Our sample store keeps lidded tube boxes in upright laboratory freezers, and staff now unstack them by hand with the door open. We need a drawer rack that stands on a freezer shelf, narrow end to the door, with three drawers of three boxes each.

1. Boxes have the ANSI/SLAS 1 (SBS) footprint, 127.76 x 85.48 mm, ±0.25 mm. They are 55 to 62 mm high and weigh 0.3 kg full.
2. Each rack has a place 140 mm wide, 205 mm high and 280 mm deep on a flat shelf. This includes handles at rest.
3. Any box must come out without taking out another. Gloved staff must be able to free a stuck box without tools.
4. Drawers must come right out without tools, for carrying and cleaning.
5. Drawing a dry, full drawer until its second box is free must take no more than 10 N. The handle must survive a 100 N jerk at its middle when a drawer is frosted in.
6. A gloved finger needs 18 mm behind the handle. Let go, the handle must clear the freezer's inner door by itself.
7. One full drawer, drawn to its second box with the others empty, must not tip the rack.
8. Empty mass: 2.5 kg at most.
9. Service runs from -86 °C to autoclaving at 121 °C, with washing and 70% ethanol between. Cold air must reach the boxes from the sides.
10. Each drawer shows a 69 x 35 mm card, 0.3 mm thick, with at least 45 x 20 mm readable.
11. We expect to buy 1,000 a year. This is a mid-priced product: cost matters, but the rack should outlast several sets of boxes. Processes and suppliers are open.

**Design reasoning**

**Twelve millimetres of width**

The place on the freezer shelf settles the layout. Three boxes end to end would need 3 x 127.76 = 383 mm of depth, and I have 280 mm. So each box lies with its long side across, and three in a row take 256 mm. That leaves 140 - 127.76 = 12 mm of width for play, drawer sides, guides and frame on both sides together.

Telescopic slides are the obvious way to carry a drawer. At about 10 mm a side they bring the width to 148 mm before any frame, and their grease stiffens in the cold. A plain rack without drawers would be thinner, but the rear box could then only come out after the front two. I choose a sheet drawer that slides dry on a sheet shelf and is guided by the shelf's upturned flanges.

The height has more room. A 62 mm box, a drawer floor and a shelf need about 63 mm. I set the tiers 67 mm apart, which leaves room for the drawer to tilt as it overhangs.

**Steel, and how thin**

Polypropylene is brittle far above -86 °C, and moulds for large trays are hard to repay at 1,000 racks a year. Stainless steel 304 stays tough in the cold and stands autoclaving and ethanol. Shelves, back and trays are 0.6 mm; rails, dividers and label holders are 0.5 mm. The top is 0.8 mm, because a hand bears on it while the other draws a drawer. Stiffness goes with thickness cubed, so it is 2.4 times as stiff as a shelf.

Every fixed joint is a spot-welded lap. Rivet heads would not fit in the frame, as the drawer runs only 0.6 mm from the shelf flange.

**The frame**

Each shelf is a channel 136 mm wide with 14 mm flanges. Loaded evenly by a full drawer, and taken as a strip simply supported at its edges, it sags about 0.4 mm. The top is the same channel turned over. Two flat strips, 25 x 1 mm, join the levels at the front corners. The back panel's 15 mm flanges do the same at the rear, and the panel squares the frame and stops the drawers. Between them the sides stay open to cold air.

**A drawer that lets boxes rise straight**

Each bay is 88 x 129 mm, so a nominal box has 2.5 mm of play lengthwise and 1.2 mm across. The tray is one folded blank: a floor, two 15 mm lips, a front and a rear wall. Solid sides in place of low lips and top rails would add about 14 mm² of section. Over 267 mm and six sides that is 0.18 kg, most of my slack in mass, and it would shut out the air.

The lips lean out 7.5 degrees. They funnel the box to its seat and reach out to the shelf flanges. Along the top, a rail on each side ties front, dividers and rear wall together, so that the pull doesn't fold the front over. A raw rail edge would catch a rising box, so both edges are hemmed inward and overbent until the cut edges lie behind the folds. There the box meets only round folds, 129 mm apart across the drawer.

Dividers are single sheets, since the 88.5 mm bay pitch leaves 0.5 mm between bays. Both feet point into the middle bay, so the middle box stands level on two feet and the outer boxes stand level on the floor. A 60 x 85 mm window under each box lets a finger push it up. The nine windows also save 60 x 85 x 0.6 mm x 9 = 27.5 cm³, or 0.22 kg.

**Where the drawer tips**

A full drawer weighs 3.7 + 9 = 12.7 N. Its centre of mass passes the shelf's front edge at 134 mm of travel. The second box is free at 182 mm, so the drawer must overhang safely by then. The rear wall is taller than the front, 65 mm against 63.5 mm, and its top is hemmed outward. This round fold rises 1.4 mm and bears on the shelf above (1.6 mm under the top).

At 182 mm the fold is 88.7 mm behind the shelf edge, and its force is 12.7 x 48 / 88.7 = 6.9 N. With friction of 0.3, the drag is 0.3 x (12.7 + 2 x 6.9) = 7.9 N. The pull acts 33 mm above the drawer's underside, which presses the fold harder and brings the drag to about 8.8 N.

A drawer stopped there and started again takes more. On bare steel the breakaway friction is 0.4, and the restart would take 12.1 N. So each shelf's floor carries a baked film of PTFE in resin, about 0.02 mm thick, which runs over the deburred front edge. I count on a breakaway friction of 0.3 there, and still on 0.4 at the fold, which meets bare steel. With the pull, the fold's force is then 8.0 N, and the restart takes 0.3 x (12.7 + 8.0) + 0.4 x 8.0 = 9.4 N.

Further out the lever shortens and the force climbs steeply, so the third box needs a hand under the tray. I have fitted no outward stop yet: the drawer comes right out and serves as a carrier. Round upright corners lead it back in.

**A handle within the depth**

A fixed handle with 18 mm behind it and 3 mm of its own would bring the rack to about 291 mm. A folding wire bail hangs flat round the label holder instead. Its ends turn inward under two welded straps, whose loops stand furthest forward and make the rack 274.5 mm deep.

With 100 N at mid-span, each strap takes 50 N at 45.5 mm from the centre. The moment is 2,275 N·mm, and on a 3 mm wire (2.65 mm³) that gives 860 MPa. Soft wire would bend, so I specify 302 or 304 stainless wire, hard-drawn to spring temper and listed under the nearest grade, 301. At 3 mm its tensile strength is about 1,300 MPa or more, and it yields at roughly three quarters of that, 975 MPa.

**Making it**

At these numbers most sheet parts are laser-cut and folded on a brake, which asks for inside radii of at least one thickness and reliefs at the corners. The rail is different: 6,000 a year, each with two long hems and turned ends, justify a die. Straps are blanked and formed from coil. Label holders are laser-cut, and their edges are folded over a blade. The bail is bent wire, with four bends in one plane. The shelves get their PTFE film after folding and before welding, with the flanges masked. Nothing is bought ready-made except sheet and wire. The steel is passivated.

The frame goes together in a squaring fixture: back, levels, then front uprights. For each drawer, the tray's corner tabs are welded first, then the label holder. The pull is laid on the front and the straps are welded over its ends. Dividers follow against gauge blocks, and the rails last, their notches over the dividers' ears. Then the drawers slide in, and a box gauge is tried in every bay.

**Check against the brief**

1. Boxes: met. A 62 mm box has 3.3 mm above it in the tightest bay, the middle one. A low, narrow-bodied box pushed off centre can cock under a rail and must be levelled by hand.
2. Place: 138 x 202 x 274.5 mm as drawn, which fits. Whether the fastening and the catches also stay within 140 x 205 x 280 mm must still be checked.
3. Access: met. For the third box the drawer has to come right out, with a hand under it. Freeing a box through its window with gloves is to be tested.
4. Removal without tools: met. Only friction keeps a drawer in, and the PTFE film lessens it, so the rack must be carried level. A falling drawer can hurt someone, so each needs a hand-released catch that holds it shut and stops it again at 182 mm; its room has to be worked out.
5. Force: not shown yet. I calculate 3.8 N to start, 8.8 N at 182 mm and 9.4 N if the user stops there and starts again, but the last 0.6 N of margin rests on assumed friction. Bare steel would miss it by 2.1 N. The film's friction is to be tested in the cold, both new and worn, and so is the fold's on bare steel. If a restart takes more than 10 N, the sheet above the fold needs the film too. The wire carries the 100 N jerk on paper; the strap welds and thin front are to be tested.
6. Handle: met, with about 21 mm between wire and label holder. From its working position it falls by its weight. Thrown right over, it rests against the front, no further out than when hanging.
7. Tipping: met by calculation, even if the user stops near the end and starts again. The top drawer's overhang gives 12.7 x 48 = 610 N·mm, and the pull, 9.4 N and 168 mm above the base, adds 1,580. The frame (about 1,600) and two empty drawers (2 x 3.7 x 127 = 940) hold 2,540 against these 2,190. Without the film, 12.1 N would bring the sum to about 2,640 and tip the rack. A frosted drawer needs the other hand on the rack. Three full drawers drawn at once make 1,830 N·mm and tip the rack. There is no interlock, and telling users is not enough: the rack's back must be fastened to the freezer shelf, against 100 x 168 / 272 = 62 N of lift and 100 N of pull when a frosted drawer is jerked. How the buyer's shelves can take it has to be worked out.
8. Mass: 2.27 kg as drawn. That leaves 0.23 kg for fastening and catches, which are still to be weighed.
9. Environment: met by the choice of steel, though bleach would pit it. The sides are open; cooling time is to be tested, and so is the PTFE film's hold after autoclaving.
10. Card: met, with about 54 x 26 mm showing.
11. Volume: the processes suit 1,000 a year. Price is not costed. Whether the rack outlasts several sets of boxes is open until a drawer has been cycled for that life, to wear the film and load the strap welds.

**Open points**

The model below still lacks these, and each holds up release, for safety:
- the fastening;
- the catches.

design.py (build123d, millimetres) builds the pieces and their assembly, and ends with product, the parts list, where each made piece names the folder of its shop programs. Its other words: bodies: what moves as one, the first standing still; joins: how the copies of a body hold; joints: a tree, each at 0 in the pose drawn; stops: copies that meet at the end of a range; order: each copy with the way it comes from, and how far; show: about six seconds of the product at work; carries: the load of its use; yearly: how many are made in a year; spec: the ratings, loads, sizes and flows of such a product.

FILE: design.py
"""Stainless freezer rack: three drawers, each for three boxes of SBS footprint."""
from math import asin, cos, degrees, radians, sin

from build123d import *


# Stock; every sheet is bent to an inside radius of its own thickness, unless another is named
SHEET = 0.6  # shelves, back and trays
THIN = 0.5  # rails, dividers and label holders
TOP_T, UPRIGHT_T, STRAP_T = 0.8, 1, 1
WIRE = 3
CORNER_R = 1  # uprights and windows
SPOT_D, SPOT_DEPTH = 3, 0.1  # electrode dents, drawn on the pieces although they come with welding

# Frame
LENGTH, WIDTH, HEIGHT = 272.5, 138, 202
TIERS, TIER_PITCH = 3, 67
SHELF_L = LENGTH - 2 * SHEET
SHELF_W = WIDTH - 2 * UPRIGHT_T
FLANGE = 14
UPRIGHT_W, UPRIGHT_H = 25, 199
BACK_W = SHELF_W + 2 * SHEET
BACK_H, BACK_FLANGE = 200, 15
BACK_Z = (HEIGHT - BACK_H) / 2
SHELF_Z = [tier * TIER_PITCH for tier in range(TIERS)]
JOINT_Z = [z + FLANGE / 2 for z in SHELF_Z] + [HEIGHT - FLANGE / 2]
SPOT_PITCH, SPOT_STAGGER = 13, 5
SIDES = (-1, 1)
UPRIGHT_SPOTS = [((UPRIGHT_W + s * SPOT_PITCH) / 2, z) for z in JOINT_Z for s in SIDES]
BACK_SPOTS = [((s * SPOT_STAGGER - BACK_FLANGE) / 2, z - BACK_Z + s * rise * SPOT_STAGGER / 2)
              for z, rise in zip(JOINT_Z, [-1] * TIERS + [1]) for s in SIDES]  # an offset tip reaches into the corners

# Drawer. No cut edge overhangs a bay, so that a box rises straight out from wherever it stands
BAYS, BAY_L, BAY_W = 3, 88, 129  # each takes a box of ANSI/SLAS 1 (SBS) footprint, 127.76 x 85.48, 54.8 to 61.8 high
BAY_PITCH = BAY_L + THIN
TRAY_L = BAYS * BAY_PITCH - THIN + 4 * SHEET  # a tab and a wall at each end
TRAY_H = 63.5
REAR_H, REAR_HEM = 65, 4  # hemmed outward; the fold bears on the sheet above when the drawer overhangs
FLOOR_W, LIP = 130, 15
LIP_LEAN = 7.5  # the lips funnel the box to its seat and reach out to the shelf's flanges
FRONT_W = BAY_W + 6 * THIN  # over the ears, on which the rails lie
EAR = 12  # weld flanges of end walls, lips and dividers
LEAD_R = 2.5  # inside the tray's upright corners, which lead it into the frame
TAB_R = 8  # lets a lip's tab swing in under the ear
RELIEF = 2.5 * SHEET  # a flange stops this far from the outside of its neighbour
CORNER_RELIEF = RELIEF + LEAD_R - SHEET
EAR_FOOT = LIP + RELIEF
WINDOW_L, WINDOW_W = 60, 85  # centred in each bay
DIVIDER_W, DIVIDER_H = 128, 58
DIVIDER_FOOT, DIVIDER_EAR_H = 14, 9
DIVIDER_X = (BAY_PITCH + THIN) / 2
RAIL_L, RAIL_H = TRAY_L - 8, 15
RAIL_Z = TRAY_H + 2 * THIN - RAIL_H / 2  # its upper hem sits on the tray's ears
RAIL_HEM, RAIL_HEM_ANGLE = 6.9, 185  # two hems, overbent so that their cut edges lie behind the folds
TOE, TOE_H, TOE_ANGLE, TOE_SPAN = 2, 7, 25, RAIL_L + 4  # its ends turn in round the ears' corners
NOTCH_L, NOTCH_H = EAR + 1, 2.5 * THIN  # clears the hems away for an ear and its electrode
HOOK = 3.5  # what a notch leaves of the upper hem
NOTCH_X = [s * (x - EAR / 2) for s in SIDES for x in (DIVIDER_X, TRAY_L / 2)]

# Fittings on the drawer's front
FITTING_Z = 33
LABEL_W, LABEL_H, LABEL_FOLD = 72, 36, 9
LABEL_SLOT, LABEL_CORNER_R, LABEL_SPOT_PITCH = 1.5, 4, 36
LABEL_EDGE_R = LABEL_SLOT / 2 + THIN
MITRE_GAP = 0.3
STRAP_L, STRAP_W, STRAP_END_R, STRAP_PITCH = 28, 10, 4, 91
STRAP_SPOT_PITCH = 17
LOOP_R, LOOP_SLOPE, LOOP_FLANK = WIRE / 2 + 0.3, 73, STRAP_T
SLOPE = radians(LOOP_SLOPE)
PIVOT_OUT = 2 * STRAP_T * (1 - cos(SLOPE)) + LOOP_FLANK * sin(SLOPE) - LOOP_R * cos(SLOPE)
PULL_W, PULL_DROP = 113, 23  # along the wire's centre line
PULL_R = 2 * WIRE  # hard wire needs an inside radius of 1.5 d
PULL_END = (PULL_W - LABEL_W) / 2 - 0.5  # meets the label holder before the wide bend wedges in its strap
PULL_CHAMFER = 0.3

# Places and travels
TRAY_X = LENGTH - 4 * SHEET - TRAY_L / 2  # the rear hem lies against the back
FRONT_X = TRAY_X - TRAY_L / 2
TRAY_Z = [z + SHEET for z in SHELF_Z]
REACH = 182  # frees two boxes; for the third the drawer is taken right out, and serves as a carrier
TRAVEL = 272
SWING = round(degrees(asin((PIVOT_OUT - WIRE / 2) / PULL_DROP)), 1)  # past plumb, until the pull meets the front


def hem(depth, t, angle=180):
    """Section of an open hem, about the top of the face that it turns away from."""
    with BuildSketch() as section:
        with BuildLine():
            fold = CenterArc((2 * t, -2 * t), 1.5 * t, 180, -angle)
            PolarLine(fold @ 1, depth - 2 * t, 90 - angle)
        trace(line_width=t)
    return section.sketch


def flange(foot, height, t, r=None, lean=0):
    """Section of a wall bent up from its foot, about the outside corner."""
    with BuildSketch() as section:
        with BuildLine():
            FilletPolyline((-foot, 0), (0, 0), Vector(0, height).rotate(Axis.Z, -lean), radius=(r or t) + t)
            offset(amount=t, side=Side.LEFT)
        make_face()
    return section.sketch


def channel(width, height, t, r=None, lean=0):
    """Section of a channel, about the middle of its underside."""
    with BuildSketch() as section:
        with Locations((width / 2, 0)):
            add(flange(width / 2, height, t, r, lean))
        mirror(about=Plane.YZ)
    return section.sketch


def make_shelf():
    """Carries and guides a drawer, on a floor with a baked PTFE film. The lowest is the base."""
    with BuildPart() as shelf:
        with BuildSketch(Plane.YZ):
            add(channel(SHELF_W, FLANGE, SHEET))
        extrude(amount=SHELF_L)
    return shelf.part


def make_top():
    """A channel like the shelves, turned over, and thicker because a hand leans on it."""
    with BuildPart() as top:
        with BuildSketch(Plane.YZ):
            add(channel(SHELF_W, FLANGE, TOP_T))
        extrude(amount=SHELF_L)
    return top.part


def make_upright():
    """Front corner strip, welded twice to each shelf."""
    with BuildPart() as upright:
        with BuildSketch():
            RectangleRounded(UPRIGHT_W, UPRIGHT_H, CORNER_R, align=Align.MIN)
        extrude(amount=UPRIGHT_T)
        with BuildSketch(Plane.XY.offset(UPRIGHT_T)):
            with Locations(UPRIGHT_SPOTS):
                Circle(SPOT_D / 2)
        extrude(amount=-SPOT_DEPTH, mode=Mode.SUBTRACT)
    return upright.part


def make_back():
    """Stops the drawers and squares the frame; its flanges are the rear uprights."""
    with BuildPart() as back:
        with BuildSketch():
            add(channel(BACK_W, BACK_FLANGE, SHEET), rotation=90)
        extrude(amount=BACK_H)
        for side in SIDES:
            with BuildSketch(Plane.XZ.offset(side * BACK_W / 2)):
                with Locations(BACK_SPOTS):
                    Circle(SPOT_D / 2)
            extrude(amount=-side * SPOT_DEPTH, mode=Mode.SUBTRACT)
    return back.part


def make_tray():
    """Floor, lips, front and rear wall of a drawer, folded from one blank and spot welded at its four corners."""
    lip = Pos(Y=-FLOOR_W / 2) * Rot(X=LIP_LEAN)
    with BuildPart() as tray:
        with BuildSketch(lip * Pos(Z=RELIEF)):  # the lips end in tabs, which turn in and lap the walls
            add(channel(TRAY_L - 2 * SHEET, EAR, SHEET, LEAD_R))
        extrude(amount=LIP - RELIEF)
        fillet(tray.edges().filter_by(Axis.X).group_by(Axis.Z)[-1], TAB_R)
        mirror(about=Plane.XZ)
        with BuildSketch(Plane.YZ):  # floor and lips
            add(channel(FLOOR_W, LIP, SHEET, lean=LIP_LEAN))
        extrude(amount=TRAY_L / 2 - SHEET - CORNER_RELIEF, both=True)
        with BuildSketch(Plane.XZ):  # end walls; the rear one runs on into its hem
            add(channel(TRAY_L, TRAY_H, SHEET))
            with Locations((TRAY_L / 2, 0)):
                add(flange(TRAY_L / 2, REAR_H - 2 * SHEET, SHEET))
            with Locations((TRAY_L / 2 - SHEET, REAR_H)):
                add(hem(REAR_HEM, SHEET))
        extrude(amount=FRONT_W / 2 - CORNER_RELIEF, both=True)
        with BuildSketch(Plane.XY.offset(EAR_FOOT)):  # ears
            with PolarLocations(TRAY_L / 2, 2):
                add(channel(FRONT_W, EAR, SHEET, LEAD_R), rotation=90)
        extrude(amount=TRAY_H - EAR_FOOT)
        with BuildSketch():  # a finger raises the box through its window
            with GridLocations(BAY_PITCH, 0, BAYS, 1):
                RectangleRounded(WINDOW_L, WINDOW_W, CORNER_R)
        extrude(amount=SHEET, mode=Mode.SUBTRACT)
    return tray.part


def make_rail():
    """Ties the tops of walls and dividers together. A box meets only its two round folds; its notches space the dividers."""
    with BuildPart() as rail:
        with BuildSketch(Plane.YZ):
            with Locations((0, RAIL_H / 2)):
                add(hem(RAIL_HEM, THIN, RAIL_HEM_ANGLE))
            mirror(about=Plane.XZ)
            Rectangle(THIN, RAIL_H - 4 * THIN, align=(Align.MIN, Align.CENTER))
        extrude(amount=RAIL_L / 2, both=True)
        with Locations([(x, 0, -RAIL_H / 2) for x in NOTCH_X]):  # notches, through the lower fold and both legs
            corner = (Align.CENTER, Align.MIN, Align.MIN)
            Box(NOTCH_L, THIN, NOTCH_H, align=corner, mode=Mode.SUBTRACT)
            with Locations((0, THIN)):
                Box(NOTCH_L, EAR, RAIL_H - HOOK, align=corner, mode=Mode.SUBTRACT)
        with BuildSketch(Plane.XY.offset(NOTCH_H - RAIL_H / 2)):  # toes
            add(channel(TOE_SPAN, TOE, THIN, lean=90 - TOE_ANGLE))
        extrude(amount=TOE_H)
    return rail.part


def make_divider():
    """Cross wall, welded to the floor and to both rails. Both feet point to the middle bay, so every box stands level."""
    with BuildPart() as divider:
        with BuildSketch(Plane.XZ):  # wall and foot
            add(flange(DIVIDER_FOOT, DIVIDER_H, THIN))
        extrude(amount=DIVIDER_W / 2, both=True)
        with BuildSketch(Plane.XY.offset(DIVIDER_H)):  # ears behind the rails
            add(channel(FRONT_W, EAR, THIN), rotation=90)
        extrude(amount=-DIVIDER_EAR_H)
    return divider.part


def make_label_holder():
    """A plate with three edges folded forward and mitred; a card drops in from above."""
    x, y = LABEL_W / 2 - LABEL_EDGE_R, LABEL_H / 2 - LABEL_EDGE_R
    inner_x, inner_y = LABEL_W / 2 - LABEL_FOLD, LABEL_H / 2 - LABEL_FOLD
    with BuildPart() as holder:
        with BuildSketch():  # plate
            with Locations((0, LABEL_EDGE_R / 2)):
                Rectangle(2 * x, LABEL_H - LABEL_EDGE_R)
        plate = extrude(amount=THIN)
        revolve(plate.faces().sort_by(Axis.X)[-1], Axis((x, 0, LABEL_EDGE_R), (0, -1, 0)), 180)
        revolve(plate.faces().sort_by(Axis.X)[0], Axis((-x, 0, LABEL_EDGE_R), (0, 1, 0)), 180)
        with BuildSketch(Plane.XZ.offset(y)):  # lower bend
            Rectangle(2 * (x - MITRE_GAP), THIN, align=(Align.CENTER, Align.MIN))
        revolve(axis=Axis((0, -y, LABEL_EDGE_R), (-1, 0, 0)), revolution_arc=180)
        with BuildSketch(Plane.XY.offset(THIN + LABEL_SLOT)) as folds:
            Polygon((x, -y), (x, LABEL_H / 2), (inner_x, LABEL_H / 2), (inner_x, -inner_y), align=None)
            fillet(folds.vertices().group_by(Axis.Y)[-1].sort_by(Axis.X)[0], LABEL_CORNER_R)
            mirror(about=Plane.YZ)
            Polygon((MITRE_GAP - x, -y), (x - MITRE_GAP, -y),
                    (inner_x - MITRE_GAP, -inner_y), (MITRE_GAP - inner_x, -inner_y), align=None)
        extrude(amount=THIN)
        with BuildSketch(Plane.XY.offset(THIN)):
            with GridLocations(LABEL_SPOT_PITCH, 0, 2, 1):
                Circle(SPOT_D / 2)
        extrude(amount=-SPOT_DEPTH, mode=Mode.SUBTRACT)
    return holder.part


def make_strap():
    """Two welded feet and a loop in which an end of the pull turns."""
    with BuildPart() as strap:
        with BuildSketch(Plane.YZ):
            with BuildLine():
                loop = CenterArc((0, PIVOT_OUT), LOOP_R + STRAP_T / 2, 90, -LOOP_SLOPE)
                flank = PolarLine(loop @ 1, LOOP_FLANK, -LOOP_SLOPE)
                root = JernArc(flank @ 1, flank % 1, 1.5 * STRAP_T, LOOP_SLOPE)
                Line(root @ 1, (STRAP_L / 2, STRAP_T / 2))
            trace(line_width=STRAP_T)
            mirror(about=Plane.YZ)
        extrude(amount=STRAP_W / 2, both=True)
        with BuildSketch():  # rounded ends
            RectangleRounded(STRAP_W, STRAP_L, STRAP_END_R)
        extrude(amount=STRAP_W, mode=Mode.INTERSECT)
        with BuildSketch(Plane.XY.offset(STRAP_T)):
            with GridLocations(0, STRAP_SPOT_PITCH, 1, 2):
                Circle(SPOT_D / 2)
        extrude(amount=-SPOT_DEPTH, mode=Mode.SUBTRACT)
    return strap.part


def make_pull():
    """Wire bail; its inturned ends are its pivots, and it folds down by its weight."""
    x = PULL_W / 2
    with BuildPart() as pull:
        with BuildLine() as path:
            FilletPolyline((x - PULL_END, 0), (x, 0), (x, -PULL_DROP),
                           (-x, -PULL_DROP), (-x, 0), (PULL_END - x, 0), radius=PULL_R)
        with BuildSketch(Plane.YZ.offset(x - PULL_END)):
            Circle(WIRE / 2)
        sweep(path=path.line)
        chamfer(pull.faces().filter_by(GeomType.PLANE).edges(), PULL_CHAMFER)
    return pull.part


if __name__ == "__main__":
    shelf, top, upright, back = make_shelf(), make_top(), make_upright(), make_back()
    tray, rail, divider = make_tray(), make_rail(), make_divider()
    label_holder, strap, pull = make_label_holder(), make_strap(), make_pull()
    drawers = [Pos(TRAY_X, 0, z) for z in TRAY_Z]
    fronts = [Plane((FRONT_X, 0, z + FITTING_Z), x_dir=(0, -1, 0), z_dir=(-1, 0, 0)).location for z in TRAY_Z]
    halves = [place * Rot(Z=turn) for place in drawers for turn in (0, 180)]
    assembly = Compound(children=[
        *[Pos(0, 0, z) * shelf for z in SHELF_Z],  # Shelf
        Location((0, 0, HEIGHT), (180, 0, 0)) * top,  # Top-1
        Location((0, -SHELF_W / 2, 0), (90, 0, 0)) * upright,  # Upright-1
        Location((UPRIGHT_W, SHELF_W / 2, 0), (90, 180, 0)) * upright,  # Upright-2
        Location((LENGTH, 0, BACK_Z)) * back,  # Back-1
        *[place * tray for place in drawers],  # Tray
        *[place * Pos(0, -FRONT_W / 2 - THIN, RAIL_Z) * rail for place in halves],  # Rail
        *[place * Pos(DIVIDER_X, 0, SHEET) * divider for place in halves],  # Divider
        *[place * label_holder for place in fronts],  # Label holder
        *[place * Pos(s * STRAP_PITCH / 2, 0, 0) * strap for place in fronts for s in SIDES],  # Strap
        *[place * Pos(0, 0, PIVOT_OUT) * pull for place in fronts],  # Pull
    ])


def pair(piece, n):
    """The two copies of a piece that belong to drawer n."""
    return [f"{piece}-{2 * n - 1}", f"{piece}-{2 * n}"]


def put(copies, way, travel):
    return {"put": copies, "from": way, "travel": travel}


OUT, UP = [-1, 0, 0], [0, 0, 1]
LEVELS = [f"Shelf-{n + 1}" for n in range(TIERS)] + ["Top-1"]

# Every join is a spot-welded lap, as are the tray's own corners. The frame is welded in a squaring fixture.
# No latch or interlock: friction alone keeps a drawer in, and three full drawers drawn at once tip the rack.
bodies, joints, stops = {"frame": [*LEVELS, "Back-1", "Upright-1", "Upright-2"]}, [], []
joins = [[post, level, "weld"] for post in ("Back-1", "Upright-1", "Upright-2") for level in LEVELS]
order = [{"put": ["Back-1"]}, put(LEVELS, OUT, 30), put(["Upright-1"], [0, -1, 0], 20), put(["Upright-2"], [0, 1, 0], 20)]
for n, z in enumerate(TRAY_Z, 1):
    rails, dividers, straps = pair("Rail", n), pair("Divider", n), pair("Strap", n)
    on_tray = [*rails, *dividers, *straps, f"Label holder-{n}"]
    bodies |= {f"drawer {n}": [f"Tray-{n}", *on_tray], f"pull {n}": [f"Pull-{n}"]}
    joins += [[copy, f"Tray-{n}", "weld"] for copy in on_tray] + [[r, d, "weld"] for r in rails for d in dividers]
    joints += [
        {"name": f"drawer {n}", "type": "slide", "on": "frame", "moves": f"drawer {n}",
         "at": [FRONT_X, 0, z], "axis": OUT, "range": [0, TRAVEL], "after": {f"pull {n}": 90}, "comes_out": True},
        {"name": f"pull {n}", "type": "hinge", "on": f"drawer {n}", "moves": f"pull {n}", "holds_by": "hand",
         "at": [FRONT_X - PIVOT_OUT, 0, z + FITTING_Z], "axis": [0, 1, 0], "range": [-SWING, 180 + SWING]}]
    stops += [{"joint": f"drawer {n}", "at": 0, "between": [f"Tray-{n}", "Back-1"]}]
    stops += [{"joint": f"pull {n}", "at": end, "between": [f"Pull-{n}", f"Tray-{n}"]} for end in (-SWING, 180 + SWING)]
    order += [
        {"group": f"drawer {n}", "steps": [
            {"put": [f"Tray-{n}"]}, put([f"Label holder-{n}"], OUT, 20), put([f"Pull-{n}"], OUT, 20),
            put(straps, OUT, 20), put(dividers, UP, 80), put(rails, UP, 30)]},
        put([f"@drawer {n}"], OUT, 290)]

# Handling, given for the top drawer. The pull draws it as far as the second box; from there a hand carries the tray.
BOX, BOX_N = "SBS box 127.76 x 85.48 x 61.8, 300 g", 3
RACK_N, EMPTY_N, FRICTION = 22.2, 3.7, 0.3
FULL_N = EMPTY_N + BAYS * BOX_N
BALANCE = {EMPTY_N: 127, FULL_N: 134}  # travel at which the drawer tips on the shelf's edge
FIRST_BAY = [TRAY_X - BAY_PITCH, 0, TRAY_Z[-1] + TRAY_H / 2]
GRIP = [FRONT_X - PIVOT_OUT, 0, TRAY_Z[-1] + FITTING_Z - PULL_DROP - WIRE / 2]
BY_PULL = {"grip": "Pull-3", "at": GRIP}
BY_TRAY = {"grip": "Tray-3", "at": [TRAY_X, -FLOOR_W / 2, TRAY_Z[-1] + RELIEF]}
PIVOTS = ["weight", ["Pull-3", "Strap-5"], ["Pull-3", "Strap-6"]]
ON_SHELF = ["weight", ["Tray-3", "Shelf-3"]]
IN_FRAME = [*ON_SHELF, ["Tray-3", "Top-1"]]
BOXES = ["weight of three full boxes"]


def drag(weight):
    """Friction along the travel. Past its balance the drawer levers between the shelf's edge and the sheet above."""
    heel = FRONT_X + TRAY_L + SHEET
    return [[s, round(FRICTION * weight * (1 + 2 * max(s - BALANCE[weight], 0) / (heel - s)), 1)]
            for s in (2, BALANCE[weight], 150, 170, REACH)]


def opening(weight):
    """The shelf's PTFE film keeps the first breakaway down to the drag."""
    return [[0, round(FRICTION * weight, 1)], *drag(weight)]


def carried(weight):
    """With a hand under the tray, half of its weight rubs on the shelf until its rear wall leaves."""
    rub = round(FRICTION * weight / 2, 1)
    return [[REACH, rub], [FRONT_X + TRAY_L, rub], [TRAVEL, 0]]


def move(act, joint, hand, by, curve):
    """An act along a joint, while the other hand holds the frame."""
    return {"act": act, "joint": joint, "from": curve[0][0], "to": curve[-1][0], **hand, "hold": "Top-1",
            "by": by, "curve": curve, "source": "worked"}


product = {
    "name": "Drawer freezer rack for nine SBS boxes",
    "yearly": 1000,
    "pieces": {
        **{name: {"folder": name.lower().replace(" ", "_"), "material": "stainless steel 304", "finish": "stainless steel"}
           for name in ("Shelf", "Top", "Upright", "Back", "Tray", "Rail", "Divider", "Label holder", "Strap")},
        "Pull": {"folder": "pull", "material": "stainless spring steel 301", "finish": "stainless steel"}},
    "bodies": bodies, "joins": joins, "joints": joints, "stops": stops, "order": order,
    "show": [
        {"move": {"pull 3": 90}, "seconds": 0.6},
        {"move": {"drawer 3": REACH}, "seconds": 1.2},
        {"move": {"drawer 3": 0}, "seconds": 1.2},
        {"move": {"pull 3": 0, "pull 2": 90}, "seconds": 0.6},
        {"move": {"drawer 2": REACH}, "seconds": 1.1},
        {"move": {"drawer 2": 0}, "seconds": 1.1},
        {"move": {"pull 2": 0}, "seconds": 0.4}],
    "carries": [{"on": [f"Tray-{n + 1}"], "newtons": BAYS * BOX_N} for n in range(TIERS)],
    "spec": {
        "size": [274.5, WIDTH, HEIGHT], "grams": 2270,
        "mates": [],
        "wetted": [], "meets": ["water", "ethanol", "autoclave"], "range_c": [-86, 121],
        "loads": [{"on": "Pull-3", "newtons": 100, "way": OUT, "at": GRIP}],  # a jerk on a frozen drawer
        "acts": [
            {"act": "lift", "mate": "freezer shelf", "grip": "Top-1", "at": [LENGTH / 2, -SHELF_W / 2, JOINT_Z[-1]],
             "by": ["weight"], "curve": [[0, 0], [1, RACK_N], [100, RACK_N]], "source": "worked"},
            {"act": "insert label card", "mate": "label card 69 x 35 x 0.3", "hold": "Label holder-3",
             "at": [FRONT_X - LABEL_EDGE_R, 0, TRAY_Z[-1] + FITTING_Z + LABEL_H / 2],
             "by": ["loose card landing in the lower fold"], "curve": [[0, 0], [3, 0.1], [34, 0.1], [35, 1]],
             "source": "estimated"},
            move("raise pull", "pull 3", BY_PULL, PIVOTS, [[0, 0], [30, 0.04], [60, 0.065], [90, 0.075]]),
            move("drawer open, empty", "drawer 3", BY_PULL, IN_FRAME, opening(EMPTY_N)),
            move("take tray out, empty", "drawer 3", BY_TRAY, ON_SHELF, carried(EMPTY_N)),
            {"act": "set box in", "mate": BOX, "hold": "Tray-3", "at": FIRST_BAY, "by": ["weight of the box"],
             "curve": [[0, -BOX_N], [TRAY_H - 1, -BOX_N], [TRAY_H, 0]], "source": "worked"},
            move("put tray back, full", "drawer 3", BY_TRAY, ON_SHELF + BOXES, carried(FULL_N)[::-1]),
            move("drawer close, full", "drawer 3", BY_PULL, IN_FRAME + BOXES, opening(FULL_N)[::-1]),
            move("drawer open, full", "drawer 3", BY_PULL, IN_FRAME + BOXES, opening(FULL_N)),
            {"act": "lift box out", "mate": BOX, "hold": "Tray-3", "at": FIRST_BAY, "by": ["weight of the box"],
             "curve": [[0, 0], [1, BOX_N], [TRAY_H, BOX_N]], "source": "worked"},
            move("drop pull", "pull 3", BY_PULL, PIVOTS, [[90, -0.07], [60, -0.06], [30, -0.035], [0, 0]])]},
}
